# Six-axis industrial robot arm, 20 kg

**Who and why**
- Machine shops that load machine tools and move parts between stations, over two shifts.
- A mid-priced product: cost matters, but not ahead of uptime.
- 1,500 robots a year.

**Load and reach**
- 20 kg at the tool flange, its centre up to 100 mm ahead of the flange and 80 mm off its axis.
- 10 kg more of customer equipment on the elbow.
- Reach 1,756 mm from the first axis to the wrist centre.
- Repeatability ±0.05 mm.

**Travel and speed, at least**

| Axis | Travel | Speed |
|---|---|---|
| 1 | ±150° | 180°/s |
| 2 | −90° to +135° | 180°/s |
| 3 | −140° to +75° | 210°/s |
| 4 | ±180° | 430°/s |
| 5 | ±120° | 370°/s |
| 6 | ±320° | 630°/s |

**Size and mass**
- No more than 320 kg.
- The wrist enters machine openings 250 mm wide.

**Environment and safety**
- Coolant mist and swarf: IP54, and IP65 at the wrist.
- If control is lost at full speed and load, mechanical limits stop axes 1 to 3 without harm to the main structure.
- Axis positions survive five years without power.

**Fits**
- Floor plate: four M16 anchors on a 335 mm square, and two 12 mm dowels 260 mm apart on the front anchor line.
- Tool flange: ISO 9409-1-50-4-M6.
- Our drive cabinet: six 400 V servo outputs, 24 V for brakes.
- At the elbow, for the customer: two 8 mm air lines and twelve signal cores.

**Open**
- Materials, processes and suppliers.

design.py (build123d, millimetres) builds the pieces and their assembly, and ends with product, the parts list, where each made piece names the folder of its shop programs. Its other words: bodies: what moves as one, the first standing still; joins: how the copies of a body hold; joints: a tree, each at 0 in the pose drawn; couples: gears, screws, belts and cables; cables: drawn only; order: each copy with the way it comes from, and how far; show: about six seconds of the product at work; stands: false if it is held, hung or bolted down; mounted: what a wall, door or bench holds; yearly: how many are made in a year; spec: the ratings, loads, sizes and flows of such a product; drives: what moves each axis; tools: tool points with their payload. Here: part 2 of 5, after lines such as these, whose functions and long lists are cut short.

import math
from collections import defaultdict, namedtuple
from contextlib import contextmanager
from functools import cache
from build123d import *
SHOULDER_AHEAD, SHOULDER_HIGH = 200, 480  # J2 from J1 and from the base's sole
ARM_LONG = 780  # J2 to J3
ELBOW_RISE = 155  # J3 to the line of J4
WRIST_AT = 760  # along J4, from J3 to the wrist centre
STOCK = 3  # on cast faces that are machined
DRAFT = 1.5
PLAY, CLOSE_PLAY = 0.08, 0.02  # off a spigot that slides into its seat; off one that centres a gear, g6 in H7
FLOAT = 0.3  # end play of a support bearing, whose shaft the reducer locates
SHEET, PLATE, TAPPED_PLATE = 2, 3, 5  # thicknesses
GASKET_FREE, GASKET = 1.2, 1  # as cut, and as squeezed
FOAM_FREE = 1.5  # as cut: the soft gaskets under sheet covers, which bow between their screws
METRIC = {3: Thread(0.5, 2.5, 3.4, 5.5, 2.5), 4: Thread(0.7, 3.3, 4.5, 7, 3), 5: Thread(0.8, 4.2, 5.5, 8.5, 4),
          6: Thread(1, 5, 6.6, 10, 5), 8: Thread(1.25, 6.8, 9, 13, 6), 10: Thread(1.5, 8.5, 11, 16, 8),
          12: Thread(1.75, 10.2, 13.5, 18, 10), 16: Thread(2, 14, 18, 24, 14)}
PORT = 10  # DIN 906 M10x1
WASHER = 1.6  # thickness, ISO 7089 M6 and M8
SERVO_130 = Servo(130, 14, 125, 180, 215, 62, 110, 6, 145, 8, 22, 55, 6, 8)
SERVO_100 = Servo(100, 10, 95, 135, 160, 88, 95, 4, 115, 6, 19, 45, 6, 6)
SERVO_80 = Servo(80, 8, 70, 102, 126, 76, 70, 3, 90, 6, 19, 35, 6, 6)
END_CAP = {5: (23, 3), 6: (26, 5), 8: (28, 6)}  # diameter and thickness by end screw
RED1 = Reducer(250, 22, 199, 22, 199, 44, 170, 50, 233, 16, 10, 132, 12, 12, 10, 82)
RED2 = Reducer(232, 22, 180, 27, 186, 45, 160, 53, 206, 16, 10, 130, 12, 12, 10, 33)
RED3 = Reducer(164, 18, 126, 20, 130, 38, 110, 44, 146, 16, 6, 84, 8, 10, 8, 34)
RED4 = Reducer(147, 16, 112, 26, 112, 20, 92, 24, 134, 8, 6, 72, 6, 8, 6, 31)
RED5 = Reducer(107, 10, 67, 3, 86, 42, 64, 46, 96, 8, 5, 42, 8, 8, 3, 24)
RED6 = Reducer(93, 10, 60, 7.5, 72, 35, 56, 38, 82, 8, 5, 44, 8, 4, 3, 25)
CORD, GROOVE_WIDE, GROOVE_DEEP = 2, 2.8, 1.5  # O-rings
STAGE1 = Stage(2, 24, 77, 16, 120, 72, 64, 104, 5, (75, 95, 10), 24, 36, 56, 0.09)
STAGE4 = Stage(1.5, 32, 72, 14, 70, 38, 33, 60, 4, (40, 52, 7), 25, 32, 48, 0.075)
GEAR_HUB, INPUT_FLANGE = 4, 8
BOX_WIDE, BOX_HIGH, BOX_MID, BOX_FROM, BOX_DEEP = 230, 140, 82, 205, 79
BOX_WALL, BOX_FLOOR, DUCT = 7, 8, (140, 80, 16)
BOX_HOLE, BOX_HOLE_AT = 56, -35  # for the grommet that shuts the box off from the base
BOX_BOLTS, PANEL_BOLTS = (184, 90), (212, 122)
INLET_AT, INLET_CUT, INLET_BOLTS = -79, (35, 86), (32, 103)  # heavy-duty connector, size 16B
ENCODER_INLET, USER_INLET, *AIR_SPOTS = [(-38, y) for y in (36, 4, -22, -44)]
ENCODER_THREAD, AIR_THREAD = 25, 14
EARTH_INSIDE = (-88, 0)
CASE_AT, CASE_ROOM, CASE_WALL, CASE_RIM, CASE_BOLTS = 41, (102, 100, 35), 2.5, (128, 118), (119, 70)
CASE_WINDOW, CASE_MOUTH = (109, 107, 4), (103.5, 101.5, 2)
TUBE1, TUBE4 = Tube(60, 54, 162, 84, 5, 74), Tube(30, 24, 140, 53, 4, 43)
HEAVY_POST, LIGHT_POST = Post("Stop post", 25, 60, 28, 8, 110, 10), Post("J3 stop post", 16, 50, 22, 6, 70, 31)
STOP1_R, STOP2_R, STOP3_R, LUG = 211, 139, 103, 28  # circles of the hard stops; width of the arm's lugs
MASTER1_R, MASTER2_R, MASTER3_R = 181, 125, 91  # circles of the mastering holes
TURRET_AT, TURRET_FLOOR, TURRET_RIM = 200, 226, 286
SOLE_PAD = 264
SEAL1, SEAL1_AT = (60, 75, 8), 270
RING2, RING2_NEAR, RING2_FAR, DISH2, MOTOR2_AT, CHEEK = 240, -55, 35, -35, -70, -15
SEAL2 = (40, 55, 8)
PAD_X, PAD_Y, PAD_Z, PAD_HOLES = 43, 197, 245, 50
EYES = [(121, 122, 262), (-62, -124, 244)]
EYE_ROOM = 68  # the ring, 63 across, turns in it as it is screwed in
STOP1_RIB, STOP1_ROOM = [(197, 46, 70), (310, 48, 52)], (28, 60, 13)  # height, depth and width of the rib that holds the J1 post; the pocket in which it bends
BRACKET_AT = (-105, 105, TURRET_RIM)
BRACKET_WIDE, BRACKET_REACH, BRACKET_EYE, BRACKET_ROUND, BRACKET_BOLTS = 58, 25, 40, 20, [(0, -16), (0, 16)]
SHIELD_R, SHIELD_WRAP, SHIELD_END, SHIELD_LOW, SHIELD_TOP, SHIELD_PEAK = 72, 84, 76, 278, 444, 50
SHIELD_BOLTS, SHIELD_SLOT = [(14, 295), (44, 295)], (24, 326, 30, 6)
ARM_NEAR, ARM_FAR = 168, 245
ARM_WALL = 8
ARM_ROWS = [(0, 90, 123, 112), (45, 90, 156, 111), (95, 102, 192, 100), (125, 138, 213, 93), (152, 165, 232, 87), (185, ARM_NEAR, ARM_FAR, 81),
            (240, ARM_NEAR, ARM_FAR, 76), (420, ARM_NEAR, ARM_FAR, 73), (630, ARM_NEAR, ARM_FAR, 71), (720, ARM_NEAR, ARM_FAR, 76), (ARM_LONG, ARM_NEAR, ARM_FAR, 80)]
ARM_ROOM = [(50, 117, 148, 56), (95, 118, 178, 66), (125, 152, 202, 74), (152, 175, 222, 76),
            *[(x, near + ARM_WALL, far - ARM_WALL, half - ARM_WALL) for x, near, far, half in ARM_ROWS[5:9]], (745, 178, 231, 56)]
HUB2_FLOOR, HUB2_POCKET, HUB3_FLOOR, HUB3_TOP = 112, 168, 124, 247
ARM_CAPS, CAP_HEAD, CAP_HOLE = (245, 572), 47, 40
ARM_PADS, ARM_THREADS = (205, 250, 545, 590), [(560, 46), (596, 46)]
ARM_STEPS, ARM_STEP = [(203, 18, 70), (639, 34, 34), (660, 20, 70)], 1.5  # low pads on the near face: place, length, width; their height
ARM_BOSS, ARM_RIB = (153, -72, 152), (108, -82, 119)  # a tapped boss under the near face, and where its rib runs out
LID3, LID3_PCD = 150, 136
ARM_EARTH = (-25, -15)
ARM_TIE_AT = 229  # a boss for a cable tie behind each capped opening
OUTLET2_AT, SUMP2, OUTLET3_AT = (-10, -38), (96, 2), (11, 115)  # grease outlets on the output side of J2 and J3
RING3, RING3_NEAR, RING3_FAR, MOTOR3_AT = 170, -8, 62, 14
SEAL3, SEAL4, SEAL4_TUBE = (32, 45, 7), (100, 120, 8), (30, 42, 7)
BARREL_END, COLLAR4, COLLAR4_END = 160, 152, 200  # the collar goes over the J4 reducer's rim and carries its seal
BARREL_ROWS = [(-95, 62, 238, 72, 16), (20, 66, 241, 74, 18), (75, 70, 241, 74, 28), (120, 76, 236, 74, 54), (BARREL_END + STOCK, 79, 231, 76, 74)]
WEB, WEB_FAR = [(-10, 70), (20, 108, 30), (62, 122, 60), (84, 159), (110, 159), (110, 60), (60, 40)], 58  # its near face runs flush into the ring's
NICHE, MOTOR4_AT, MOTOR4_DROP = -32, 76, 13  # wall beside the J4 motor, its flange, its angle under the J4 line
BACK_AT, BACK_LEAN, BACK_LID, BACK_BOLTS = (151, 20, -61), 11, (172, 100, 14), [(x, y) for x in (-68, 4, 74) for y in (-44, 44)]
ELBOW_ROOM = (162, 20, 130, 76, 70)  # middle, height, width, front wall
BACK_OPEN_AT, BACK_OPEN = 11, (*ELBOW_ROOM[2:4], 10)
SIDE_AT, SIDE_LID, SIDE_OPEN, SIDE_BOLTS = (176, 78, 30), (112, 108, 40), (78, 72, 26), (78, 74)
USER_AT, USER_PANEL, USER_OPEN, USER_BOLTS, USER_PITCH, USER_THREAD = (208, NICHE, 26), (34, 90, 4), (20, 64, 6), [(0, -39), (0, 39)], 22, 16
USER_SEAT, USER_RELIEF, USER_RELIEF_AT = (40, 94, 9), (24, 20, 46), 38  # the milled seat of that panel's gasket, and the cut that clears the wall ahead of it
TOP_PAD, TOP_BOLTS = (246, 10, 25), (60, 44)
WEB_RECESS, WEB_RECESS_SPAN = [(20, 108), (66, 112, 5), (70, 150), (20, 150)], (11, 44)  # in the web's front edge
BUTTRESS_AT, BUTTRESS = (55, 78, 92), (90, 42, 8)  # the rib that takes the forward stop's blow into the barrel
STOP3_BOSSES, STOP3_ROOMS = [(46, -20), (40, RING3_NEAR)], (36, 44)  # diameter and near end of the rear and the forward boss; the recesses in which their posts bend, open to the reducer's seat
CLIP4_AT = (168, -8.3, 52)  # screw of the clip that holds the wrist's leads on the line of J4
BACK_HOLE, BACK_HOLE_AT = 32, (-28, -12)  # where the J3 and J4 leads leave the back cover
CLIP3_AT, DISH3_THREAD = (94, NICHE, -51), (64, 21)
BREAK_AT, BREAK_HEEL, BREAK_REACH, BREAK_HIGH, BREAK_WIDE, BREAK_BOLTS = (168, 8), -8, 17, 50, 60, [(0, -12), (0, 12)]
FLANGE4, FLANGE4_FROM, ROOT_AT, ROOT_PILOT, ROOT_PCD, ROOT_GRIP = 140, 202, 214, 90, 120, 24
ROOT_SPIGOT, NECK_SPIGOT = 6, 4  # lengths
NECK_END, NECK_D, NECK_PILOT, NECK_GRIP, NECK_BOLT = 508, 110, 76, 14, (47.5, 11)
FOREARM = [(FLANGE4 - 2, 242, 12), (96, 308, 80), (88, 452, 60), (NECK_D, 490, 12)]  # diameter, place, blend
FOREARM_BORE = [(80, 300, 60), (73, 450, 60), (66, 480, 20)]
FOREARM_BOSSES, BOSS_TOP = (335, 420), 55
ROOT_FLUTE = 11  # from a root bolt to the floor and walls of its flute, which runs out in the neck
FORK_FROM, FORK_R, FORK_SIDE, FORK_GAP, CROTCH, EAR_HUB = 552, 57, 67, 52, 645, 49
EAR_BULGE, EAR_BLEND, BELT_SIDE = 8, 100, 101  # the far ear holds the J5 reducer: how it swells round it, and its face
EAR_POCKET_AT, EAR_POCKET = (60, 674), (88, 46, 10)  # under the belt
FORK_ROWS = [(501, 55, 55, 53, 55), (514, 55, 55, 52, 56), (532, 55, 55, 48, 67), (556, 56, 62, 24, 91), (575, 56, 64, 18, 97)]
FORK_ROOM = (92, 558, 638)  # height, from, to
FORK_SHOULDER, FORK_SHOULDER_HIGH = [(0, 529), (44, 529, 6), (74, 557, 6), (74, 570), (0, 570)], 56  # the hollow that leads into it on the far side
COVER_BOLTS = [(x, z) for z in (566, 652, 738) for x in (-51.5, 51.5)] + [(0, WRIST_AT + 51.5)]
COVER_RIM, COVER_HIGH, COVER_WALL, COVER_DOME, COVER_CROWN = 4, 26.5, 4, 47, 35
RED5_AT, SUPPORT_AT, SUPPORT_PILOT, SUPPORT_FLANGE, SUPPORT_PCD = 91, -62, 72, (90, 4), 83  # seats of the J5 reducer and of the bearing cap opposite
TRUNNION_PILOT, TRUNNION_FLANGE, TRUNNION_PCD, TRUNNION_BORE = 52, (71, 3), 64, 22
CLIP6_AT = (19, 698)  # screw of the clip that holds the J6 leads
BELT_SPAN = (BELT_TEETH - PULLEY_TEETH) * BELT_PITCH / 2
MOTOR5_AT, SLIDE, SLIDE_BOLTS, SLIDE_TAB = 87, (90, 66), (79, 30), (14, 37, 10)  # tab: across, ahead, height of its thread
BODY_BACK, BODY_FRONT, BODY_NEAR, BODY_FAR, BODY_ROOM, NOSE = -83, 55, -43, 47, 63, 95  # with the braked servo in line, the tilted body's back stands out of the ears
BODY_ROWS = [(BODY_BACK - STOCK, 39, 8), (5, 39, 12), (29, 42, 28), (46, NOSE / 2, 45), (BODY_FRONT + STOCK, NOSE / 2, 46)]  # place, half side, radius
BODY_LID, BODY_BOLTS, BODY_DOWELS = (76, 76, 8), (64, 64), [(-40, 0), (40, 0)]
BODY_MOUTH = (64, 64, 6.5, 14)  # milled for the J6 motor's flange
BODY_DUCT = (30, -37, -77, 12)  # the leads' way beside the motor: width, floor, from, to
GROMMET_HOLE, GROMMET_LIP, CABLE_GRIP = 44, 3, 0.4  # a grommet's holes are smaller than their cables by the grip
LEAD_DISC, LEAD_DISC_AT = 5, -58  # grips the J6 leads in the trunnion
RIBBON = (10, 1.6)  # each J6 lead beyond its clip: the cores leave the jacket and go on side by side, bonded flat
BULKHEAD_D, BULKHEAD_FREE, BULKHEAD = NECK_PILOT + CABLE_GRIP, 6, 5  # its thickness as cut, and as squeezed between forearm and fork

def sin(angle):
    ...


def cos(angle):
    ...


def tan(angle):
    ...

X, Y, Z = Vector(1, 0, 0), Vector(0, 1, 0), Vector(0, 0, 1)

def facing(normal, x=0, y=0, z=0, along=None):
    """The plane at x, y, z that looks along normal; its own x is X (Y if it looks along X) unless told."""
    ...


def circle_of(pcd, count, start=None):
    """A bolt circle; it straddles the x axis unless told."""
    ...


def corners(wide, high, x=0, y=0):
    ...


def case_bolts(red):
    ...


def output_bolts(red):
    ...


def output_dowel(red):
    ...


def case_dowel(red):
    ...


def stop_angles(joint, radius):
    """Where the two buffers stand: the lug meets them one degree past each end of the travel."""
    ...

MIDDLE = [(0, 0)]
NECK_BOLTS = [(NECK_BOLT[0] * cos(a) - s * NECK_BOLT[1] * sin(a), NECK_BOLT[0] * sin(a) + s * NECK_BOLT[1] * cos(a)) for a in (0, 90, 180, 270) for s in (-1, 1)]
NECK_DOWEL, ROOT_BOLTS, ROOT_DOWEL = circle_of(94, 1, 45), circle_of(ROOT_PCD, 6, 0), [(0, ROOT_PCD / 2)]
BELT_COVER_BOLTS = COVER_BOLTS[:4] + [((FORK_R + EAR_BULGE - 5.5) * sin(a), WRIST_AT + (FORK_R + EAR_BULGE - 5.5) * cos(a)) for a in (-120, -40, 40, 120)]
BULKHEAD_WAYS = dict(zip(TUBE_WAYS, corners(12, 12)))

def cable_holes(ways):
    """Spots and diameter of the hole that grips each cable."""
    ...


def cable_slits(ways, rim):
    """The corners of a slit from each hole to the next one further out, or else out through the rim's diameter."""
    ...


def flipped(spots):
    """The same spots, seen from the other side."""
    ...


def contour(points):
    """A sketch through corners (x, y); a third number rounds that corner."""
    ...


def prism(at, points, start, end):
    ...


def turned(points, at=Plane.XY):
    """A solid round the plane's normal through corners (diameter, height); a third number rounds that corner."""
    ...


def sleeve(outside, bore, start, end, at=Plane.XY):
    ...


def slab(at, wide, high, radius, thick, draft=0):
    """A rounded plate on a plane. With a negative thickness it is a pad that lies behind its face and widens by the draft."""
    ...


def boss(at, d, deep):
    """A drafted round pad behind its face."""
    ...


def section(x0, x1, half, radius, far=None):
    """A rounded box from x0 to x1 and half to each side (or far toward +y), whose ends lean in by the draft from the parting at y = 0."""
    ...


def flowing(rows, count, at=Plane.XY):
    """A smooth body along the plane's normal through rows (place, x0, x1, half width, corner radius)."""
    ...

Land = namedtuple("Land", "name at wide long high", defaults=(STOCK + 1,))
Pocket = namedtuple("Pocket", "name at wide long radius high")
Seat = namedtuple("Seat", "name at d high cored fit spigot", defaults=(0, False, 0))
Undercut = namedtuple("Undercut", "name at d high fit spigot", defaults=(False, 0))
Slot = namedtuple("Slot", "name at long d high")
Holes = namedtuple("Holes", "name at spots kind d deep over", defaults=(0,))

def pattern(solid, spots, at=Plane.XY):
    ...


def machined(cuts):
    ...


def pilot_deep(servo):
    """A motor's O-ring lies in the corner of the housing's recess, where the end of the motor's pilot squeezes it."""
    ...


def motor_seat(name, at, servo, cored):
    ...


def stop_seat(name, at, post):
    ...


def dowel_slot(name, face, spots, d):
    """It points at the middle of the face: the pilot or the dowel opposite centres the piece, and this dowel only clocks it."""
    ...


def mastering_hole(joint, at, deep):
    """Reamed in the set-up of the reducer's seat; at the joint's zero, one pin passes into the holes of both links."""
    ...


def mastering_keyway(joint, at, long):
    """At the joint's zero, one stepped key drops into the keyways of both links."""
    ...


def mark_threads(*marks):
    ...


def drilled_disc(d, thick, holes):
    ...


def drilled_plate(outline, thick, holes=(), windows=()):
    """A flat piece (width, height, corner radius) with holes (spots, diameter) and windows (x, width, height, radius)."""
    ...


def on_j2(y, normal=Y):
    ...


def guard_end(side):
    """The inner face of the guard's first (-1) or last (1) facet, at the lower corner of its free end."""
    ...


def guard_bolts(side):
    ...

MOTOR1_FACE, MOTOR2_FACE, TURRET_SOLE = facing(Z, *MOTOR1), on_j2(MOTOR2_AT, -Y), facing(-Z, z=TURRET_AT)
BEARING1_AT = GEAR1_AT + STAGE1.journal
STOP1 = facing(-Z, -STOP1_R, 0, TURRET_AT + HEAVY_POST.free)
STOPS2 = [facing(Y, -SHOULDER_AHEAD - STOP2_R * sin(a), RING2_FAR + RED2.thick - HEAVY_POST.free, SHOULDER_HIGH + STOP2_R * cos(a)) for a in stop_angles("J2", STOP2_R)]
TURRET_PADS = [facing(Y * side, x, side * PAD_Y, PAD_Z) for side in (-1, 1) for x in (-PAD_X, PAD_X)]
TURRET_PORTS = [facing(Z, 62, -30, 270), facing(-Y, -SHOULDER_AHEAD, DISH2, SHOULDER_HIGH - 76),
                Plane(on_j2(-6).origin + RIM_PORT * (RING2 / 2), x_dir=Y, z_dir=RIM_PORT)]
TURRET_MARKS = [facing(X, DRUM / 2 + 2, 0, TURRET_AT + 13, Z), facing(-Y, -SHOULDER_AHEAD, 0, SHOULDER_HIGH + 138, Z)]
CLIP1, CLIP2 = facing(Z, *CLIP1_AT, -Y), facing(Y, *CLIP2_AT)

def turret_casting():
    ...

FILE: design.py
TURRET_CUTS = [
    Land("J1 reducer pad", TURRET_SOLE, SOLE_PAD + 4, SOLE_PAD + 4),
    Land("stop lug", facing(-Z, 9 - STOP1_R, 0, TURRET_AT), 70, 76),
    Pocket("room for the J1 post to bend", STOP1, *STOP1_ROOM, HEAVY_POST.free),
    Seat("J1 reducer pilot", TURRET_SOLE.offset(-RED1.back - 2), RED1.pilot, RED1.back + 2, 166, True),
    Seat("centre gear bearing", facing(-Z, z=BEARING1_AT + STAGE1.bearing[2] + FLOAT), STAGE1.bearing[1], STAGE1.bearing[2] + FLOAT, 56, True),
    Seat("relief over its inner ring", facing(-Z, z=BEARING1_AT + STAGE1.bearing[2] + FLOAT + 0.5), 87, 0.5, 56),
    Seat("way for the tube", facing(-Z, z=SEAL1_AT + 1), TUBE1.d + 4, SEAL1_AT + 0.5 - BEARING1_AT - STAGE1.bearing[2] - FLOAT, 56, True),
    Holes("J1 case bolts", TURRET_SOLE, case_bolts(RED1), "tap", RED1.screw, 21),
    *stop_seat("J1", STOP1, HEAVY_POST),
    mastering_hole("J1", facing(-Z, MASTER1_R, 0, TURRET_AT), TURRET_FLOOR - TURRET_AT + 5),
    Pocket("J1 motor face", MOTOR1_FACE, 144, 144, 11, STOCK + 1),
    *motor_seat("J1", MOTOR1_FACE, SERVO_130, 96),
    Seat("pinion room", MOTOR1_FACE.offset(-58), 58, 6),
    Seat("room for its end screw", MOTOR1_FACE.offset(-69), END_CAP[SERVO_130.tip][0] + 6, 11),
    Seat("face round the tube", facing(Z, z=SEAL1_AT + SEAL1[2]), 84, 13, 56),
    Seat("tube seal", facing(Z, z=SEAL1_AT), SEAL1[1], SEAL1[2], 56, True),
    *[cut for eye in EYES for cut in (Seat("eye face", facing(Z, *eye), EYE_ROOM, 28), Holes("lifting eye", facing(Z, *eye), MIDDLE, "tap", 16, 31))],
    Pocket("bracket face", facing(Z, *BRACKET_AT), 66, 32, 11, STOCK + 1),
    Holes("bracket screws", facing(Z, *BRACKET_AT, Y), BRACKET_BOLTS, "tap", 6, 12),
    Holes("face for the clip of the J1 leads", CLIP1.offset(3), MIDDLE, "sink", 20, 3),
    Holes("its screw", CLIP1, MIDDLE, "tap", 5, 10),
    Seat("J2 reducer face", on_j2(RING2_FAR), RED2.flange + 1, RED2.thick + STOCK + 1, RED2.pilot - 8),
    Seat("J2 reducer pilot", on_j2(RING2_FAR - RED2.back - 3), RED2.pilot, RED2.back + 3, 164, True),
    Holes("J2 case bolts", on_j2(RING2_FAR), case_bolts(RED2), "tap", RED2.screw, 21),
    *[cut for stop in STOPS2 for cut in (Seat("stop face", stop, 52, RING2_FAR + STOCK + 1 - stop.origin.Y), *stop_seat("J2", stop, HEAVY_POST))],
    mastering_hole("J2", facing(Y, -SHOULDER_AHEAD, RING2_FAR, SHOULDER_HIGH + MASTER2_R), RING2_FAR + 1),
    Pocket("J2 motor face", MOTOR2_FACE, 144, 144, 11, STOCK + 1),
    *motor_seat("J2", MOTOR2_FACE, SERVO_130, 38),
    Seat("J2 input seal", MOTOR2_FACE.offset(-18), SEAL2[1], 18 - pilot_deep(SERVO_130), 38, True),
    Seat("way for the input gear", MOTOR2_FACE.offset(-54), 46, 36, 38),
    *[cut for pad in TURRET_PADS for cut in (Pocket("pad", pad, 32, 86, 11, STOCK + 1), Holes("pad threads", pad, [(0, -PAD_HOLES / 2), (0, PAD_HOLES / 2)], "tap", 8, 12))],
    Holes("J1 grease inlet", TURRET_PORTS[0], MIDDLE, "fine", PORT, 17),
    Holes("J2 grease inlet", TURRET_PORTS[1], MIDDLE, "fine", PORT, 22),
]
TURRET_JIG = [
    Holes("J2 vent", TURRET_PORTS[2], MIDDLE, "fine", PORT, 10),
    Holes("its passage", TURRET_PORTS[2], MIDDLE, "drill", 5, 40),
    Holes("shield screws", facing(-Y, y=-SHIELD_R), SHIELD_BOLTS, "tap", 5, 11),
    Holes("clip of the J2 leads", CLIP2, MIDDLE, "tap", 5, 10),
    *[Holes("guard screws", guard_end(end), guard_bolts(end), "tap", 5, 11) for end in (-1, 1)],
    *mark_threads(*TURRET_MARKS),
]


def make_turret():
    with BuildPart() as turret:
        add(turret_casting())
        add(machined(TURRET_CUTS + TURRET_JIG), mode=Mode.SUBTRACT)
    return turret.part


# ================================================================ lower arm
HUB2_FROM, HUB2_SEAT, HUB2_BACK = RING2_FAR + RED2.thick + 2, RING2_FAR + RED2.top, HUB2_FLOOR + 2
HUB3_FROM, HUB3_SEAT = RING3_FAR + RED3.thick + 2, RING3_FAR + RED3.top
ALONG_ARM, ON_J3 = Plane((0, 0, 0), x_dir=Z, z_dir=X), facing(Z, ARM_LONG)
ARM_MARKS = [facing(-Z, STOP2_R, 0, HUB2_FROM), facing(-Z, ARM_LONG - STOP3_R - 1, 0, HUB3_FROM)]
ARM_PORTS = [facing(Z, *OUTLET2_AT, HUB2_FLOOR), facing(X, ARM_LONG + RING3 / 2, 0, OUTLET3_AT[1])]
ARM_BRACKET = facing(Z, 18, 0, HUB2_FLOOR)
ARM_TIE_FACES = [facing(-Z, x, 0, ARM_TIE_AT) for x in ARM_CAPS]


@cache
def arm_outside():
    near2, near3 = HUB2_FROM - STOCK, HUB3_FROM - STOCK
    with BuildPart() as arm:
        add(turned([(0, near2), (RING2, near2), (RING2, 230), (0, 230)]))
        add(prism(Plane.XZ, [(-130, HUB2_BACK), (-8, HUB2_BACK, 40), (130, 211), (130, 240), (-130, 240)], -130, 130), mode=Mode.SUBTRACT)
        add(flowing([(*row, 12) for row in ARM_ROWS], 40, ALONG_ARM))
        add(turned([(0, near3), (RING3, near3), (RING3, HUB3_TOP + STOCK, 10), (0, HUB3_TOP + STOCK)], ON_J3))
        add(slab(facing(-Z, STOP2_R - 8, 0, near2), 40, LUG, 5, -118))  # lugs for the stops and zero plates
        add(slab(facing(-Z, ARM_LONG - STOP3_R + 6, 0, near3), 38, LUG, 5, -95))
        drafted = Solid.extrude(ALONG_ARM * Face(section(ARM_NEAR - ARM_STEP, ARM_FAR + 2, 60, 12)), X * ARM_LONG)
        for x in ARM_PADS:
            add(slab(facing(Z, x, 0, ARM_FAR + 3), 22, 56, 10, -9, 10) & drafted)
        for x, long, wide in ARM_STEPS:
            add(slab(facing(-Z, x, 0, ARM_NEAR - 2), long, wide, 4, -5.5, 30) & drafted)
        slope = Vector(ARM_BOSS) + Z * 6 - Vector(ARM_RIB)
        ridge = Plane(Vector(ARM_RIB) + slope / 2, x_dir=slope, z_dir=slope.cross(slope.cross(Z)))
        add([boss(facing(-Z, *ARM_BOSS), 15, 22), slab(ridge, slope.length, 8, 2, -18, DRAFT)])
    return arm.part


@cache
def arm_room():
    """The hollow, the pocket in each hub and the two openings, running out through the skin."""
    with BuildPart() as room:
        add(flowing([(*row, 8) for row in ARM_ROOM], 36, ALONG_ARM))
        add(turned([(0, HUB2_FLOOR + STOCK), (HUB2_POCKET, HUB2_FLOOR + STOCK, 4), (HUB2_POCKET, 250), (0, 250)]))
        add(turned([(0, 150), (136, 150, 4), (136, 250), (0, 250)], facing(Z, 52)))
        add(turned([(0, HUB3_FLOOR + STOCK), (RING3 - 2 * ARM_WALL, HUB3_FLOOR + STOCK, 8), (RING3 - 2 * ARM_WALL, 222, 6), (120, 233, 4), (120, 285), (0, 285)], ON_J3))
        for x in ARM_CAPS:
            add(sleeve(CAP_HOLE - 6, 0, ARM_NEAR - 35, ARM_NEAR + 20, facing(Z, x)))
        add([boss(face.offset(2), 18, 14) for face in ARM_TIE_FACES], mode=Mode.SUBTRACT)
    return room.part


def hub_cuts(name, x, red, start, seat, floor, ring):
    """The steps of a hub that go over a reducer's bolt heads and nose and onto its output."""
    heads, nose = start + red.screw + 1, seat - red.top + red.front + 2
    return [Land(f"{name} hub face", facing(-Z, x, 0, start), ring + 66, ring + 4),
            Seat(f"{name} room for the case bolts", facing(-Z, x, 0, heads), red.pcd + METRIC[red.screw].head + 4, heads - start),
            Seat(f"{name} room for the nose", facing(-Z, x, 0, nose), red.nose + 4, nose - heads),
            Seat(f"{name} output seat", facing(-Z, x, 0, seat), red.out, seat - nose, 0, True),
            Holes(f"{name} output bolts", facing(-Z, x, 0, seat), output_bolts(red), "drill", METRIC[red.oscrew].clear, floor - seat + STOCK + 1),
            dowel_slot(f"{name} dowel", facing(-Z, x, 0, seat), output_dowel(red), red.dowel)]


ARM_CUTS = [
    *hub_cuts("J2", 0, RED2, HUB2_FROM, HUB2_SEAT, HUB2_FLOOR, RING2),
    *hub_cuts("J3", ARM_LONG, RED3, HUB3_FROM, HUB3_SEAT, HUB3_FLOOR, RING3),
    *[cut for x in ARM_CAPS for cut in (Seat("cap face", facing(-Z, x, 0, ARM_NEAR + 1), CAP_HEAD + 1, 2, CAP_HOLE - 6),
                                        Seat("cap bore", facing(-Z, x, 0, ARM_NEAR + 13), CAP_HOLE, 12, CAP_HOLE - 6))],
    *[Holes("face for a cable tie", face.offset(3), MIDDLE, "sink", 20, 3) for face in ARM_TIE_FACES],
    Seat("J2 grease sump", facing(-Z, z=HUB2_SEAT + SUMP2[1]), *SUMP2),
    Holes("way to the J3 grease outlet", facing(-Z, ARM_LONG + OUTLET3_AT[0], 0, HUB3_SEAT), MIDDLE, "drill", 11, OUTLET3_AT[1] - HUB3_SEAT + 5),
    mastering_hole("J2", facing(-Z, MASTER2_R, 0, HUB2_FROM), 12),
    mastering_hole("J3", facing(-Z, ARM_LONG - MASTER3_R, 0, HUB3_FROM), 12),
    Holes("faces for dress clamps", facing(-Z, z=ARM_NEAR), flipped(ARM_THREADS), "sink", 14, 2),
    Holes("threads for dress clamps", facing(-Z, z=ARM_NEAR), flipped(ARM_THREADS), "tap", 6, 15),
    Land("lid face", facing(Z, ARM_LONG, 0, HUB3_TOP), RING3 + 2, RING3 + 2),
    Seat("J2 pocket floor", facing(Z, z=HUB2_FLOOR), HUB2_POCKET - 10, STOCK + 1),
    Holes("J3 bolt faces", ON_J3.offset(HUB3_FLOOR + STOCK), output_bolts(RED3), "sink", 18, STOCK),
    Holes("J2 grease outlet", ARM_PORTS[0], MIDDLE, "fine", PORT, HUB2_FLOOR - HUB2_SEAT + 1),
    Holes("lid screws", facing(Z, ARM_LONG, 0, HUB3_TOP), circle_of(LID3_PCD, 4), "tap", 5, 11),
    Holes("bracket screws", ARM_BRACKET, BRACKET_BOLTS, "tap", 6, 12),
    Holes("earth screw", facing(Z, z=HUB2_FLOOR), [ARM_EARTH], "tap", 8, 14),
]
ARM_JIG = [Holes("J3 grease outlet", ARM_PORTS[1], MIDDLE, "fine", PORT, 10),
           Holes("its passage", ARM_PORTS[1], MIDDLE, "drill", 8, RING3 / 2 - OUTLET3_AT[0]),
           Holes("thread in the boss", facing(-Z, *ARM_BOSS), MIDDLE, "tap", 6, 11),
           *[Holes("screw of a cable tie", face, MIDDLE, "tap", 6, 10) for face in ARM_TIE_FACES],
           *mark_threads(*ARM_MARKS)]


def make_lower_arm():
    with BuildPart() as arm:
        add(arm_outside())
        add(arm_room(), mode=Mode.SUBTRACT)
        add(machined(ARM_CUTS + ARM_JIG), mode=Mode.SUBTRACT)
    return arm.part


# ================================================================ elbow housing
def on_j4(z, normal=Z):
    return facing(normal, ELBOW_RISE, 0, z)


CENTRES4 = STAGE4.module * (STAGE4.small + STAGE4.large) / 2
MOTOR3_FACE = facing(-Y, y=MOTOR3_AT)
MOTOR4_FACE = facing(-Z, ELBOW_RISE - CENTRES4 * sin(MOTOR4_DROP), -CENTRES4 * cos(MOTOR4_DROP), MOTOR4_AT)
RED4_AT = BARREL_END
GEAR4_AT = RED4_AT - RED4.back - 2 - INPUT_FLANGE
BEARING4_AT = GEAR4_AT - STAGE4.journal
BEARING4_FLOOR = BEARING4_AT - STAGE4.bearing[2] - FLOAT
SEAL4_TUBE_AT = BEARING4_FLOOR - 2 - SEAL4_TUBE[2]
BACK_FACE = facing(Vector(sin(BACK_LEAN), 0, -cos(BACK_LEAN)), *BACK_AT, Vector(cos(BACK_LEAN), 0, sin(BACK_LEAN)))
SIDE_FACE, USER_FACE, TOP_FACE = facing(Y, *SIDE_AT), facing(-Y, *USER_AT), facing(X, *TOP_PAD, Z)
STOPS3 = [facing(Y, -STOP3_R * cos(a), RING3_FAR + RED3.thick - LIGHT_POST.free, STOP3_R * sin(a)) for a in stop_angles("J3", STOP3_R)]
ELBOW_PORTS = [facing(-Y, -57, MOTOR3_AT), facing(-Y, ELBOW_RISE + 42, -75, 124), facing(Y, ELBOW_RISE - 42, 75, 124)]
ELBOW_MARK, CLIP4 = facing(-Y, -STOP3_R - 1, 30), facing(Y, *CLIP4_AT)
CLIP3, BREAK_FACE = facing(-Y, *CLIP3_AT), facing(Y, BREAK_AT[0], ELBOW_ROOM[1] - ELBOW_ROOM[3] / 2, BREAK_AT[1], -Z)


def elbow_dish():
    return turned([(0, -50), (RING3 - 11, -50), (RING3 - 15, MOTOR3_AT - STOCK, 4), (0, MOTOR3_AT - STOCK)], facing(Y))


def stop_bosses():
    return [turned([(0, near), (d + 1, near), (d + 2, 0), (d - 1, stop.origin.Y + STOCK), (0, stop.origin.Y + STOCK)], stop.offset(-stop.origin.Y)) for stop, (d, near) in zip(STOPS3, STOP3_BOSSES)]


@cache
def elbow_outside():
    motor = MOTOR4_FACE.origin
    with BuildPart() as elbow:
        add(flowing(BARREL_ROWS, 16))
        add(prism(Plane.YZ, [(NICHE, -120), (NICHE, MOTOR4_AT - STOCK - 1, 3), (-120, MOTOR4_AT - 2), (-120, -120)], 0, 300), mode=Mode.SUBTRACT)
        add(slab(BACK_FACE.offset(STOCK), 300, 300, 1, 80), mode=Mode.SUBTRACT)
        add(turned([(0, RING3_NEAR), (RING3, RING3_NEAR, 3), (RING3 - 3, RING3_FAR + STOCK), (0, RING3_FAR + STOCK)], facing(Y)))
        loft([Plane.XZ.offset(-y) * contour([(x + less * (x < 90), z - less, *r) for x, z, *r in WEB]) for y, less in ((RING3_NEAR, 0.3), (0, 0), (WEB_FAR, 1.2))], ruled=True)
        add(slab(facing(-Y, motor.X, motor.Y - 42, MOTOR4_AT + 12), 84, 28, 5, -84, 1))  # flange and dome over the J4 pinion
        add(prism(facing(Z, motor.X, motor.Y), [(-37, -38, 36), (37, -38, 36), (39, 50), (-39, 50)], MOTOR4_AT + 10, 150) & prism(Plane.YZ, [(-120, 0), (0, 0), (0, 146), (-120, 143)], 0, 300))
        add(slab(SIDE_FACE.offset(STOCK), SIDE_LID[0] + 2, SIDE_LID[1] + 2, SIDE_LID[2], -30, DRAFT))
        add(slab(USER_FACE.offset(STOCK), USER_PANEL[0] + 2, USER_PANEL[1] + 2, USER_PANEL[2] + 1, -STOCK - 1, DRAFT))
        add(slab(TOP_FACE.offset(STOCK), 90, 70, 8, -14, 10))
        add(prism(Plane.XZ, WEB_RECESS, -WEB_RECESS_SPAN[1], -WEB_RECESS_SPAN[0]), mode=Mode.SUBTRACT)
        add([*stop_bosses(), slab(facing(Y, *BUTTRESS_AT), *BUTTRESS, WEB_RECESS_SPAN[1] + 1 - BUTTRESS_AT[1], DRAFT)])
        for port in ELBOW_PORTS[1:]:
            add(boss(port, 20, 30))
        add(pattern(slab(Plane.XY, 38, 20, 4, -28), [(8, 0)], ELBOW_MARK))  # lug for the zero plate
        add(turned([(0, 39), (RED3.pilot - 8, 39, 4), (RED3.pilot - 5, 90), (0, 90)], facing(Y)), mode=Mode.SUBTRACT)
        add(elbow_dish(), mode=Mode.SUBTRACT)
    return elbow.part


@cache
def elbow_room():
    """The cable room with its three openings, and the J4 gear chamber"""
    x, y, high, wide, front = ELBOW_ROOM
    with BuildPart() as room:
        add(slab(facing(Z, x, y, front), high, wide, 10, -190))
        fillet(room.faces().sort_by(Axis.Z)[-1].edges(), 3)
        add([stop_bosses()[0], slab(CLIP4.shift_origin(CLIP4.origin - X * 5), 30, 16, 6, -12, DRAFT)], mode=Mode.SUBTRACT)
        add(slab(SIDE_FACE.offset(25), *SIDE_OPEN, -55))
        add(slab(USER_FACE.offset(15), *USER_OPEN, -40))
        add(turned([(0, front - 5), (27, front - 5), (27, BEARING4_AT + 2), (118, BEARING4_AT + 2, 4), (118, 129, 3), (106, 133),
                    (106, BARREL_END + 35), (0, BARREL_END + 35)], on_j4(0)))
        add(turned([(0, -59), (48, -59, 4), (48, 25), (0, 25)], MOTOR4_FACE))
    return room.part

ELBOW_CUTS = [
    Seat("J3 reducer face", facing(Y, y=RING3_FAR), RING3 + 2, RED3.thick + STOCK + 1, RED3.pilot - 8),
    Seat("J3 reducer pilot", facing(Y, y=36), RED3.pilot, RING3_FAR - 36, 0, True),
    Holes("J3 case bolts", facing(Y, y=RING3_FAR), case_bolts(RED3), "tap", RED3.screw, 14),
    *[cut for stop, room in zip(STOPS3, STOP3_ROOMS) for cut in (Seat("stop face", stop, room, LIGHT_POST.free + 2), stop_seat("J3", stop, LIGHT_POST)[0])],
    mastering_hole("J3", facing(Y, -MASTER3_R, RING3_FAR - 3), 30),
    Pocket("side cover face", SIDE_FACE, SIDE_LID[0] + 5, SIDE_LID[1] + 5, SIDE_LID[2], STOCK + 3),
    Holes("side cover screws", SIDE_FACE, corners(*SIDE_BOLTS), "tap", 4, 10),
    Holes("drain of the J4 spur gears", ELBOW_PORTS[2], MIDDLE, "fine", PORT, 10),
    Holes("its passage", ELBOW_PORTS[2], MIDDLE, "drill", 5, 38),
    Seat("J3 motor face", MOTOR3_FACE, 142, STOCK + 1),
    *motor_seat("J3", MOTOR3_FACE, SERVO_100, 0),
    Seat("J3 input seal", MOTOR3_FACE.offset(-15), SEAL3[1], 15 - pilot_deep(SERVO_100), 0, True),
    Seat("way for the input gear", MOTOR3_FACE.offset(-23), 37, 8),
    Holes("J3 grease inlet", ELBOW_PORTS[0], MIDDLE, "fine", PORT, 25),
    Holes("thread for a dress clamp", MOTOR3_FACE, [DISH3_THREAD], "tap", 5, 10),
    Slot("relief ahead of the user panel", USER_FACE.shift_origin(USER_FACE.origin + Z * USER_RELIEF_AT), *USER_RELIEF),
    Pocket("user panel seat", USER_FACE, *USER_SEAT, STOCK + 1),
    Holes("J4 grease inlet", ELBOW_PORTS[1], MIDDLE, "fine", PORT, 10),
    Holes("its passage", ELBOW_PORTS[1], MIDDLE, "drill", 5, 38),
    Land("J4 reducer face", on_j4(RED4_AT), 190, 160),
    Seat("J4 reducer pilot", on_j4(RED4_AT - RED4.back - 6), RED4.pilot, RED4.back + 6, 106, True),
    Holes("J4 case bolts", on_j4(RED4_AT), case_bolts(RED4), "tap", RED4.screw, 14),
    dowel_slot("J4 case dowel", on_j4(RED4_AT), case_dowel(RED4), RED4.dowel),
    Seat("face behind the centre gear", on_j4(BEARING4_AT), 70, 3, 27),
    Seat("centre gear bearing", on_j4(BEARING4_FLOOR), STAGE4.bearing[1], STAGE4.bearing[2] + FLOAT, 27, True),
    Seat("relief behind its inner ring", on_j4(BEARING4_FLOOR - 1), 47, 1, 27),
    Seat("tube seal", on_j4(SEAL4_TUBE_AT), SEAL4_TUBE[1], SEAL4_TUBE[2] + 1, 27, True),
    Holes("way for the tube", on_j4(SEAL4_TUBE_AT), MIDDLE, "sink", TUBE4.d + 4, SEAL4_TUBE_AT + 1 - ELBOW_ROOM[4]),
    Land("back", BACK_FACE, 196, 116),
    Pocket("J4 motor face", MOTOR4_FACE.shift_origin(MOTOR4_FACE.origin - Y * 8), 118, 99, 22, 6),
    Seat("J4 motor pilot", MOTOR4_FACE.offset(-pilot_deep(SERVO_80)), SERVO_80.pilot, pilot_deep(SERVO_80), 48),  # no lead-in this deep
    Seat("pinion room", MOTOR4_FACE.offset(-51), 55, 47, 48),
    Holes("back cover screws", BACK_FACE, BACK_BOLTS, "tap", 4, 10),
    Land("pad for the arm load", TOP_FACE, 98, 78),
    Holes("its threads", TOP_FACE, corners(*TOP_BOLTS), "tap", 6, 11),
]
ELBOW_JIG = [Holes("user panel screws", USER_FACE, USER_BOLTS, "tap", 4, 9),
             Holes("clip of the J3 leads", CLIP3, MIDDLE, "tap", 5, 10),
             Holes("plug plate screws", BREAK_FACE, BREAK_BOLTS, "tap", 5, 8.5),
             Holes("clip of the wrist's leads", CLIP4, MIDDLE, "tap", 5, 10),
             *[stop_seat("J3", stop, LIGHT_POST)[1] for stop in STOPS3],
             motor_seat("J4", MOTOR4_FACE, SERVO_80, 48)[1],
             *mark_threads(ELBOW_MARK)]


def make_elbow_housing():
    with BuildPart() as elbow:
        add(elbow_outside())
        add(elbow_room(), mode=Mode.SUBTRACT)
        add(machined(ELBOW_CUTS + ELBOW_JIG), mode=Mode.SUBTRACT)
    return elbow.part


# ================================================================ forearm
FOREARM_MARK = facing(-Y, 0, -73, ROOT_AT + 12, Z)
BULKHEAD_AT = NECK_END - NECK_SPIGOT - BULKHEAD


def root_bolts_toward(turn):
    return [(x, y) for x, y in circle_of(ROOT_PCD, 6, -turn) if x > 0.4 * ROOT_PCD]


def forearm_pockets(turn):
    """The screw pockets that open toward one of the four sides, turn degrees from the top."""
    side = Plane(Rot(0, 0, turn))
    with BuildPart() as pockets:
        for x, y in root_bolts_toward(turn):
            add(prism(side, [(x - ROOT_FLUTE, y - ROOT_FLUTE, 9), (x + 45, y - ROOT_FLUTE - 3), (x + 45, y + ROOT_FLUTE + 3), (x - ROOT_FLUTE, y + ROOT_FLUTE, 9)], ROOT_AT + ROOT_GRIP, 322))
        seat, floor = NECK_END - NECK_GRIP, NECK_BOLT[0] - 6
        ramp = [(floor, seat), (floor, seat - 32, 20), (floor + 10, seat - 62), (105, seat - 66), (105, seat)]
        add(prism(Plane(Rot(0, 0, turn) * Plane.XZ.location), ramp, -18, 18))
    return pockets.part


@cache
def forearm_outside():
    start, end = ROOT_AT - STOCK, NECK_END + STOCK
    with BuildPart() as forearm:
        add(turned([(0, start), (FLANGE4, start), *FOREARM, (NECK_D, end), (0, end)]))
        for z in FOREARM_BOSSES:
            add(turned([(0, -16), (24, -16), (16, 0, 1), (0, 0)], facing(X, BOSS_TOP, 0, z)))
        add(slab(FOREARM_MARK, 20, 14, 3, -8, 10))
        for turn in (0, 90, 180, 270):
            add(forearm_pockets(turn), mode=Mode.SUBTRACT)
    return forearm.part


def forearm_room():
    return turned([(0, ROOT_AT - 40), (82, ROOT_AT - 40), (82, ROOT_AT + 20), *FOREARM_BORE, (66, NECK_END + 40), (0, NECK_END + 40)])


def washer_seats(turn):
    """The ends of one side's screw pockets, milled flat with the flank of the cutter."""
    out, across, d = Vector(cos(turn), sin(turn)), Vector(-sin(turn), cos(turn)), 6
    root, neck = ROOT_AT + ROOT_GRIP - WASHER + d / 2, NECK_END - NECK_GRIP + WASHER - d / 2
    return [*(Slot("seat of a root bolt", Plane(out * (x - 8.2) + across * y + Z * root, across, out), 17, d, 24) for x, y in root_bolts_toward(turn)),
            Slot("seat of the wrist bolts", Plane(out * (NECK_BOLT[0] - 6.2) + Z * neck, across, out), 2 * NECK_BOLT[1] + 13, d, 15)]


FOREARM_CUTS = [
    Land("root face", facing(-Z, z=ROOT_AT), FLANGE4 + 4, FLANGE4 + 4),
    Seat("O-ring of the root", facing(-Z, z=ROOT_AT + GROOVE_DEEP), ROOT_PILOT + 2 * GROOVE_WIDE, GROOVE_DEEP, 82),
    Seat("root pilot", facing(-Z, z=ROOT_AT + ROOT_SPIGOT + 1), ROOT_PILOT, ROOT_SPIGOT + 1 - GROOVE_DEEP, 82, True),
    Holes("root bolts", facing(-Z, z=ROOT_AT), ROOT_BOLTS, "drill", METRIC[8].clear, ROOT_GRIP + 1),
    Holes("root dowel", facing(-Z, z=ROOT_AT), flipped(ROOT_DOWEL), "ream", 6, 7),
    Land("wrist face", facing(Z, z=NECK_END), NECK_D + 4, NECK_D + 4),
    Seat("wrist pilot", facing(Z, z=BULKHEAD_AT), NECK_PILOT, NECK_END - BULKHEAD_AT, 66, True),
    Holes("wrist bolts", facing(Z, z=NECK_END), NECK_BOLTS, "drill", METRIC[6].clear, NECK_GRIP + 1),
    Holes("wrist dowel", facing(Z, z=NECK_END), NECK_DOWEL, "ream", 6, 7),
    *[cut for turn in (0, 90, 180, 270) for cut in washer_seats(turn)],
]
FOREARM_JIG = [Holes("threads for dress clamps", facing(X, BOSS_TOP), [(0, z) for z in FOREARM_BOSSES], "tap", 6, 9), *mark_threads(FOREARM_MARK)]


def make_forearm():
    with BuildPart() as forearm:
        add(forearm_outside())
        add(forearm_room(), mode=Mode.SUBTRACT)
        add(machined(FOREARM_CUTS + FOREARM_JIG), mode=Mode.SUBTRACT)
    return forearm.part


# ================================================================ wrist fork and its covers
def on_j5(y, normal=Y):
    return facing(normal, 0, y, WRIST_AT)


def fork_side(side):
    """A cover face; its y runs along the forearm on both sides."""
    return facing(Y * side, y=BELT_SIDE if side > 0 else -FORK_SIDE, along=X * -side)


def fork_outline(half, start, corner, bulge=0):
    """The fork's side: square behind, round about J5, where it may swell by the bulge."""
    with BuildSketch() as sketch:
        with BuildLine():
            Polyline((-half, WRIST_AT), (-half, start), (half, start), (half, WRIST_AT))
            ThreePointArc((half, WRIST_AT), (0, WRIST_AT + half), (-half, WRIST_AT))
        make_face()
        if bulge:
            with Locations(Pos(0, WRIST_AT) * Rot(0, 0, -90)):
                Circle(half + bulge)
            fillet(sketch.vertices().group_by(Axis.Y)[1], EAR_BLEND - half)
        fillet(sketch.vertices().group_by(Axis.Y)[0], corner)
    return sketch.sketch


MOTOR5_FACE = facing(Y, 0, MOTOR5_AT, WRIST_AT - BELT_SPAN, -X)
CLIP6 = facing(-Y, CLIP6_AT[0], -FORK_SIDE, CLIP6_AT[1], -X)
SUPPORT_BOLTS, TRUNNION_BOLTS = circle_of(SUPPORT_PCD, 6, 0), circle_of(TRUNNION_PCD, 4)


@cache
def fork_outside():
    grow = (BELT_SIDE + STOCK) * tan(DRAFT)
    with BuildPart() as fork:
        for side, bulge in ((-FORK_SIDE - STOCK, 0), (BELT_SIDE + STOCK, EAR_BULGE)):
            loft([Plane.XZ.offset(-y) * fork_outline(FORK_R + more, FORK_FROM - more, 14 + more, bulge) for y, more in ((0, grow), (side, 0))], ruled=True)
        add(flowing([(z, -high, high, *across) for z, high, *across in FORK_ROWS], 10))
        add(slab(facing(-Y, 0, *EAR_POCKET_AT), *EAR_POCKET, -50, 2), mode=Mode.SUBTRACT)
    return fork.part


@cache
def fork_room():
    """The gap between the ears with their bores, and the motor room with its ways to the covers and the forearm"""
    high, start, end = FORK_ROOM
    with BuildPart() as room:
        add(slab(facing(X, -85, 0, CROTCH + 100), 2 * FORK_GAP, 200, 10, 170))
        add(turned([(0, EAR_HUB), (98, EAR_HUB), (104, FORK_GAP + 1), (0, FORK_GAP + 1)], on_j5(0)), mode=Mode.SUBTRACT)
        add([sleeve(SUPPORT_PILOT - 6, 0, -FORK_SIDE - 26, 0, on_j5(0)), sleeve(RED5.nose - 6, 0, 0, BELT_SIDE, on_j5(0)),
             sleeve(RED5.flange - 6, 0, RED5_AT - RED5.thick + STOCK, BELT_SIDE + 26, on_j5(0))])
        add(slab(facing(-Y, 0, MOTOR5_AT - 10, (start + end) / 2), high, end - start, 10, MOTOR5_AT + FORK_SIDE + 16))
        add(prism(Plane.YZ, FORK_SHOULDER, -FORK_SHOULDER_HIGH / 2, FORK_SHOULDER_HIGH / 2))
        add(slab(MOTOR5_FACE.offset(-15), 66, 70, 8, 55))
        add(turned([(0, NECK_END - 40), (64, NECK_END - 40), (64, NECK_END + 6, 10), (88, start - 16, 10), (88, start + 12), (0, start + 12)]))
    return room.part


FORK_CUTS = [
    Land("belt side", facing(Y, 0, BELT_SIDE, 685), 2 * (FORK_R + EAR_BULGE) + 6, 290),
    Seat("J5 reducer face", on_j5(RED5_AT - RED5.thick), RED5.flange + 0.6, BELT_SIDE - RED5_AT + RED5.thick, RED5.nose - 6),
    Seat("J5 reducer pilot", on_j5(EAR_HUB - 1), RED5.nose, RED5_AT - RED5.thick - EAR_HUB + 1, RED5.nose - 6, True),
    Holes("J5 case bolts", on_j5(RED5_AT - RED5.thick), case_bolts(RED5), "tap", RED5.screw, 14),
    Pocket("seat of the motor plate", facing(Y, 0, MOTOR5_AT, 599), SLIDE[0] + 2, 84, 6.5, BELT_SIDE - MOTOR5_AT),
    Holes("motor plate screws", MOTOR5_FACE, corners(*SLIDE_BOLTS), "tap", 4, 12),
    Holes("cover screws", fork_side(1), BELT_COVER_BOLTS, "tap", 4, 9),
    Land("cable side", facing(-Y, 0, -FORK_SIDE, 685), 2 * FORK_R + 6, 274),
    Seat("face of the bearing cap", on_j5(SUPPORT_AT, -Y), SUPPORT_FLANGE[0] + 1, FORK_SIDE + SUPPORT_AT, SUPPORT_PILOT - 6),
    Seat("O-ring of the bearing cap", on_j5(SUPPORT_AT + GROOVE_DEEP, -Y), SUPPORT_PILOT + 2 * GROOVE_WIDE, GROOVE_DEEP, SUPPORT_PILOT - 6),
    Seat("pilot of the bearing cap", on_j5(1 - FORK_GAP, -Y), SUPPORT_PILOT, 1 - FORK_GAP - SUPPORT_AT - GROOVE_DEEP, SUPPORT_PILOT - 6, True),
    Holes("screws of the bearing cap", on_j5(SUPPORT_AT, -Y), SUPPORT_BOLTS, "tap", 3, 7),
    Holes("cover screws", fork_side(-1), COVER_BOLTS, "tap", 4, 9),
    Holes("clip of the J6 leads", CLIP6, MIDDLE, "tap", 5, 10),
    Land("spigot end", facing(-Z, z=NECK_END - NECK_SPIGOT), NECK_D + 6, NECK_D + 6),
    Seat("neck face and spigot", facing(-Z, z=NECK_END), NECK_D + 12, NECK_SPIGOT, spigot=NECK_PILOT - PLAY),
    Holes("neck screws", facing(-Z, z=NECK_END), NECK_BOLTS, "tap", 6, 13),
    Holes("neck dowel", facing(-Z, z=NECK_END), flipped(NECK_DOWEL), "ream", 6, 7),
    mastering_keyway("J5", facing(Z, 0, FORK_GAP + 8, WRIST_AT + FORK_R + EAR_BULGE + 1, Y), 18),
]


def make_wrist_fork():
    with BuildPart() as fork:
        add(fork_outside())
        add(fork_room(), mode=Mode.SUBTRACT)
        add(machined(FORK_CUTS), mode=Mode.SUBTRACT)
    return fork.part


def cover_dome(wall, low, bulge):
    """The raised middle of a cover, or with a wall the room under it."""
    slope = (COVER_DOME - COVER_CROWN) / (COVER_HIGH - COVER_RIM)
    with BuildPart() as dome:
        loft([Plane.XY.offset(z) * fork_outline(COVER_DOME - wall - slope * (z - COVER_RIM), FORK_FROM + 3 + wall + slope * z, 12 - wall, bulge) for z in (low, COVER_HIGH - wall)], ruled=True)
        fillet(dome.faces().sort_by(Axis.Z)[-1].edges(), 7 - wall)
    return dome.part


@cache
def cover_casting(bulge):
    with BuildPart() as cover:
        loft([Plane.XY.offset(z) * fork_outline(FORK_R - less, FORK_FROM + less, 14 - less, bulge) for z, less in ((-2, 0), (COVER_RIM, 0.3))], ruled=True)
        add(cover_dome(0, COVER_RIM - 1, bulge))
        add(cover_dome(COVER_WALL, -3, bulge), mode=Mode.SUBTRACT)
    return cover.part


def cover_cuts(bulge, bolts):
    return [Land("gasket face", facing(-Z, 0, 685), 2 * (FORK_R + bulge) + 6, 274 + 2 * bulge, 3),
            Holes("screw holes", facing(-Z), flipped(bolts), "drill", METRIC[4].clear, COVER_RIM + 1)]


def make_cover(bulge, bolts):
    with BuildPart() as cover:
        add(cover_casting(bulge))
        add(machined(cover_cuts(bulge, bolts)), mode=Mode.SUBTRACT)
    return cover.part


def make_wrist_cover():
    return make_cover(0, COVER_BOLTS)


def make_belt_cover():
    return make_cover(EAR_BULGE, BELT_COVER_BOLTS)


def make_cover_gasket(bulge, bolts):
    with BuildPart() as gasket:
        with BuildSketch():
            add(fork_outline(FORK_R, FORK_FROM, 14, bulge))
            add(fork_outline(COVER_DOME, FORK_FROM + 6, 8, bulge), mode=Mode.SUBTRACT)
            with Locations(*bolts):
                Circle(METRIC[4].clear / 2, mode=Mode.SUBTRACT)
        extrude(amount=GASKET_FREE)
    return gasket.part


def make_wrist_gasket():
    return make_cover_gasket(0, COVER_BOLTS)


def make_belt_gasket():
    return make_cover_gasket(EAR_BULGE, BELT_COVER_BOLTS)


# ================================================================ tilting wrist body: z along J6, from the wrist centre
OUTPUT5 = RED5_AT - RED5.top
HEADS5 = BODY_ROOM / 2 + RED5.oscrew - 0.5
TRUNNION_FACE = facing(-Y, y=BODY_NEAR)


def body_duct(wall):
    """The leads' way from the trunnion to the motor's back, or with a wall the rib over it."""
    wide, floor, start, end = BODY_DUCT
    return slab(facing(-Y, 0, floor - wall, (start + end) / 2), wide + 2 * wall, end - start + 2 * wall, 4 + wall, -10, 10)


@cache
def body_outside():
    with BuildPart() as body:
        add(flowing([(z, -half, half, half, radius) for z, half, radius in BODY_ROWS], 16))
        add(boss(facing(Y, y=BODY_FAR + STOCK), 72, 24))
        add(boss(facing(-Y, y=BODY_NEAR - STOCK), 75, 24))
        add(body_duct(4.5))
    return body.part


@cache
def body_room():
    with BuildPart() as room:
        add(slab(facing(Z, z=BODY_BACK - 30), BODY_ROOM, BODY_ROOM, 10, BODY_FRONT - BODY_BACK + 60))
        add([turned([(0, 0), (TRUNNION_PILOT - 4, 0), (TRUNNION_PILOT - 6, 70), (0, 70)], facing(-Y)), body_duct(0)])
    return room.part


BODY_CUTS = [
    Land("front", facing(Z, z=BODY_FRONT), NOSE + 6, NOSE + 6),
    Pocket("room for the J6 motor's flange", facing(Z, z=BODY_FRONT - BODY_MOUTH[3]), *BODY_MOUTH),
    Holes("J6 case bolts", facing(Z, z=BODY_FRONT), case_bolts(RED6), "tap", RED6.screw, 15),
    Holes("adapter dowels", facing(Z, z=BODY_FRONT), BODY_DOWELS, "ream", 4, 5),
    Land("back", facing(-Z, z=BODY_BACK), 84, 84),
    Holes("lid screws", facing(-Z, z=BODY_BACK), corners(*BODY_BOLTS), "tap", 3, 9),
    Seat("reducer side", facing(Y, y=BODY_FAR), 78, STOCK + 1),
    Seat("J5 output seat", facing(Y, y=OUTPUT5), RED5.out, BODY_FAR - OUTPUT5, 0, True),
    Holes("J5 output bolts", facing(Y, y=OUTPUT5), output_bolts(RED5), "drill", METRIC[RED5.oscrew].clear, 8),
    Holes("J5 dowel", facing(Y, y=OUTPUT5), output_dowel(RED5), "ream", RED5.dowel, RED5.dowel + 0.5),
    Holes("relief for the J5 input shaft", facing(Y, y=OUTPUT5), MIDDLE, "sink", 18, 1),
    Seat("trunnion side", TRUNNION_FACE, 80, STOCK + 3, TRUNNION_PILOT - 6),
    Seat("O-ring of the trunnion", TRUNNION_FACE.offset(-GROOVE_DEEP), TRUNNION_PILOT + 2 * GROOVE_WIDE, GROOVE_DEEP, TRUNNION_PILOT - 6),
    Seat("trunnion pilot", facing(-Y, y=-28), TRUNNION_PILOT, -28 - BODY_NEAR - GROOVE_DEEP, TRUNNION_PILOT - 6, True),
    Holes("trunnion screws", TRUNNION_FACE, TRUNNION_BOLTS, "tap", 4, 8),
    Seat("middle of the room for the bolt heads", facing(-Y, y=HEADS5), TRUNNION_PILOT - 4, HEADS5 - 30),
    Undercut("room for the bolt heads", facing(-Y, y=HEADS5), RED5.opcd + METRIC[RED5.oscrew].head + 2, HEADS5 - 28),
]


def make_wrist_body():
    with BuildPart() as body:
        add(body_outside())
        add(body_room(), mode=Mode.SUBTRACT)
        add(machined(BODY_CUTS), mode=Mode.SUBTRACT)
    return body.part


# ================================================================ connector box: z from the base outward, x across, y up
BOX_REAR = facing(Z, z=BOX_DEEP)
BOX_ROOM = (BOX_WIDE - 2 * BOX_WALL, BOX_HIGH - 2 * BOX_WALL, 26)
EARTH_FACE = facing(X, BOX_WIDE / 2 - 1.5, 30, 42)


@cache
def box_casting():
    top = BOX_DEEP + STOCK
    with BuildPart() as box:
        add(slab(facing(-Z, z=top), BOX_WIDE, BOX_HIGH, 8, top + STOCK, DRAFT))
        room = slab(facing(-Z, z=top + 1), *BOX_ROOM, top + 1 - BOX_FLOOR, DRAFT)
        add(room.fillet(3, room.faces().sort_by(Axis.Z)[0].edges()), mode=Mode.SUBTRACT)
        add(slab(facing(Z, BOX_WIDE / 2 - 12, EARTH_FACE.origin.Y, 54), 16, 22, 5, -50, DRAFT))  # behind the earth screw
        add(boss(facing(-Z, BOX_HOLE_AT, 0, -STOCK - 1), BOX_HOLE - 2 * STOCK, 20), mode=Mode.SUBTRACT)
    return box.part


BOX_CUTS = [
    Land("base side", facing(-Z), BOX_WIDE + 2, BOX_HIGH + 2),
    Seat("hole for the grommet", facing(-Z, BOX_HOLE_AT, 0, BOX_FLOOR + 1), BOX_HOLE, BOX_FLOOR + 1, BOX_HOLE - 2 * STOCK),
    Holes("box screws", facing(-Z), corners(*BOX_BOLTS), "drill", METRIC[6].clear, BOX_FLOOR + 1),
    Holes("inner earth screw", facing(-Z), [EARTH_INSIDE], "drill", METRIC[8].clear, BOX_FLOOR + 1),
    Land("panel side", BOX_REAR, BOX_WIDE + 2, BOX_HIGH + 2),
    Holes("panel screws", BOX_REAR, corners(*PANEL_BOLTS), "tap", 6, 14),
    Holes("earth face", EARTH_FACE.offset(2), MIDDLE, "sink", 24, 2),
    Holes("earth screw", EARTH_FACE, MIDDLE, "tap", 8, 14),
]


def make_connector_box():
    with BuildPart() as box:
        add(box_casting())
        add(machined(BOX_CUTS), mode=Mode.SUBTRACT)
    return box.part


# ================================================================ flat pieces
PANEL_JIG = [Holes("connector screws", facing(Z, INLET_AT, 0, TAPPED_PLATE), corners(*INLET_BOLTS), "tap", 4, TAPPED_PLATE + 2),
             Holes("battery case screws", facing(Z, CASE_AT, 0, TAPPED_PLATE, Y), corners(*CASE_BOLTS), "tap", 4, TAPPED_PLATE + 2),
             Holes("encoder inlet", facing(Z, z=TAPPED_PLATE), [ENCODER_INLET], "fine", ENCODER_THREAD, TAPPED_PLATE + 3),
             Holes("user inlet", facing(Z, z=TAPPED_PLATE), [USER_INLET], "fine", USER_THREAD, TAPPED_PLATE + 3),
             Holes("air fittings", facing(Z, z=TAPPED_PLATE), AIR_SPOTS, "fine", AIR_THREAD, TAPPED_PLATE + 3)]
USER_AIR = [(0, -USER_PITCH), (0, -1)]
USER_JIG = [Holes("air fittings", facing(Z, z=TAPPED_PLATE), USER_AIR, "fine", AIR_THREAD, TAPPED_PLATE + 3),
            Holes("user socket", facing(Z, z=TAPPED_PLATE), [(0, USER_PITCH)], "fine", USER_THREAD, TAPPED_PLATE + 3)]


def panel_blank():
    high, wide, radius = CASE_WINDOW  # the battery case lies on its side
    return drilled_plate((BOX_WIDE, BOX_HIGH, 8), TAPPED_PLATE, [(corners(*PANEL_BOLTS), METRIC[6].clear)], [(INLET_AT, *INLET_CUT, 2), (CASE_AT, wide, high, radius)])


def make_connector_panel():
    with BuildPart() as panel:
        add(panel_blank())
        add(machined(PANEL_JIG), mode=Mode.SUBTRACT)
    return panel.part


def make_panel_gasket():
    return drilled_plate((BOX_WIDE, BOX_HIGH, 8), FOAM_FREE, [(corners(*PANEL_BOLTS), METRIC[6].clear)], [(0, *BOX_ROOM)])


def user_blank():
    return drilled_plate(USER_PANEL, TAPPED_PLATE, [(USER_BOLTS, METRIC[4].clear)])


def make_user_panel():
    with BuildPart() as panel:
        add(user_blank())
        add(machined(USER_JIG), mode=Mode.SUBTRACT)
    return panel.part


def make_user_gasket():
    return drilled_plate(USER_PANEL, FOAM_FREE, [(USER_BOLTS, METRIC[4].clear)], [(0, *USER_OPEN)])


def make_elbow_back_cover():
    return drilled_plate(BACK_LID, PLATE, [(BACK_BOLTS, METRIC[4].clear), ([BACK_HOLE_AT], BACK_HOLE)])


def make_elbow_gasket():
    return drilled_plate(BACK_LID, FOAM_FREE, [(BACK_BOLTS, METRIC[4].clear)], [(BACK_OPEN_AT, *BACK_OPEN)])


def make_elbow_side_cover():
    return drilled_plate(SIDE_LID, PLATE, [(corners(*SIDE_BOLTS), METRIC[4].clear), (MIDDLE, GROMMET_HOLE)])


def make_side_gasket():
    return drilled_plate(SIDE_LID, FOAM_FREE, [(corners(*SIDE_BOLTS), METRIC[4].clear)], [(0, *SIDE_OPEN)])


def make_arm_lid():
    """It carries the harness. The arm's hollow is only a cable way, open at the shoulder, and needs no gasket."""
    return drilled_disc(LID3, PLATE, [(MIDDLE, GROMMET_HOLE), (circle_of(LID3_PCD, 4), METRIC[5].clear)])


def gripping(rubber, ways):
    """A piece of rubber with a hole and a slit for each cable."""
    box = rubber.bounding_box()
    with BuildPart() as grip:
        add(rubber)
        for spots, d in cable_holes(ways):
            with Locations(*spots):
                Hole(d / 2)
        add([prism(Plane.XY, slit, box.min.Z - 1, box.max.Z + 1) for slit in cable_slits(ways, box.size.X)], mode=Mode.SUBTRACT)
    return grip.part


def make_wrist_bulkhead():
    """Shuts the wrist off from the forearm, and keeps the twist of J4 away from the wrist servos' plugs. It has no slits: the leads are drawn through it"""
    return drilled_disc(BULKHEAD_D, BULKHEAD_FREE, cable_holes(BULKHEAD_WAYS))


LEAD_DISC_D, LEAD_DISC_SLOT = TRUNNION_BORE + CABLE_GRIP, (RIBBON[0], 2 * RIBBON[1] - CABLE_GRIP, 1)


def make_wrist_lead_disc():
    """Turns with the tilting body, and keeps the pull of the coil away from the J6 servo's plugs"""
    with BuildPart() as disc:
        with BuildSketch():
            Circle(LEAD_DISC_D / 2)
            RectangleRounded(*LEAD_DISC_SLOT, mode=Mode.SUBTRACT)
        extrude(amount=LEAD_DISC)
    return disc.part


def make_end_cap(screw):
    """Draws a hub against its shaft's shoulder"""
    return drilled_disc(*END_CAP[screw], [(MIDDLE, METRIC[screw].clear)])


def make_end_cap_m5():
    return make_end_cap(5)


def make_end_cap_m6():
    return make_end_cap(6)


def make_end_cap_m8():
    return make_end_cap(8)


def make_wrist_lid():
    return drilled_plate(BODY_LID, SHEET, [(corners(*BODY_BOLTS), METRIC[3].clear)])


def make_lid_gasket():
    return drilled_plate(BODY_LID, FOAM_FREE, [(corners(*BODY_BOLTS), METRIC[3].clear)], [(0, BODY_ROOM, BODY_ROOM, 10)])

def make_battery_cover():
    return drilled_plate((*CASE_RIM, 6), SHEET, [(corners(*CASE_BOLTS), METRIC[4].clear)])
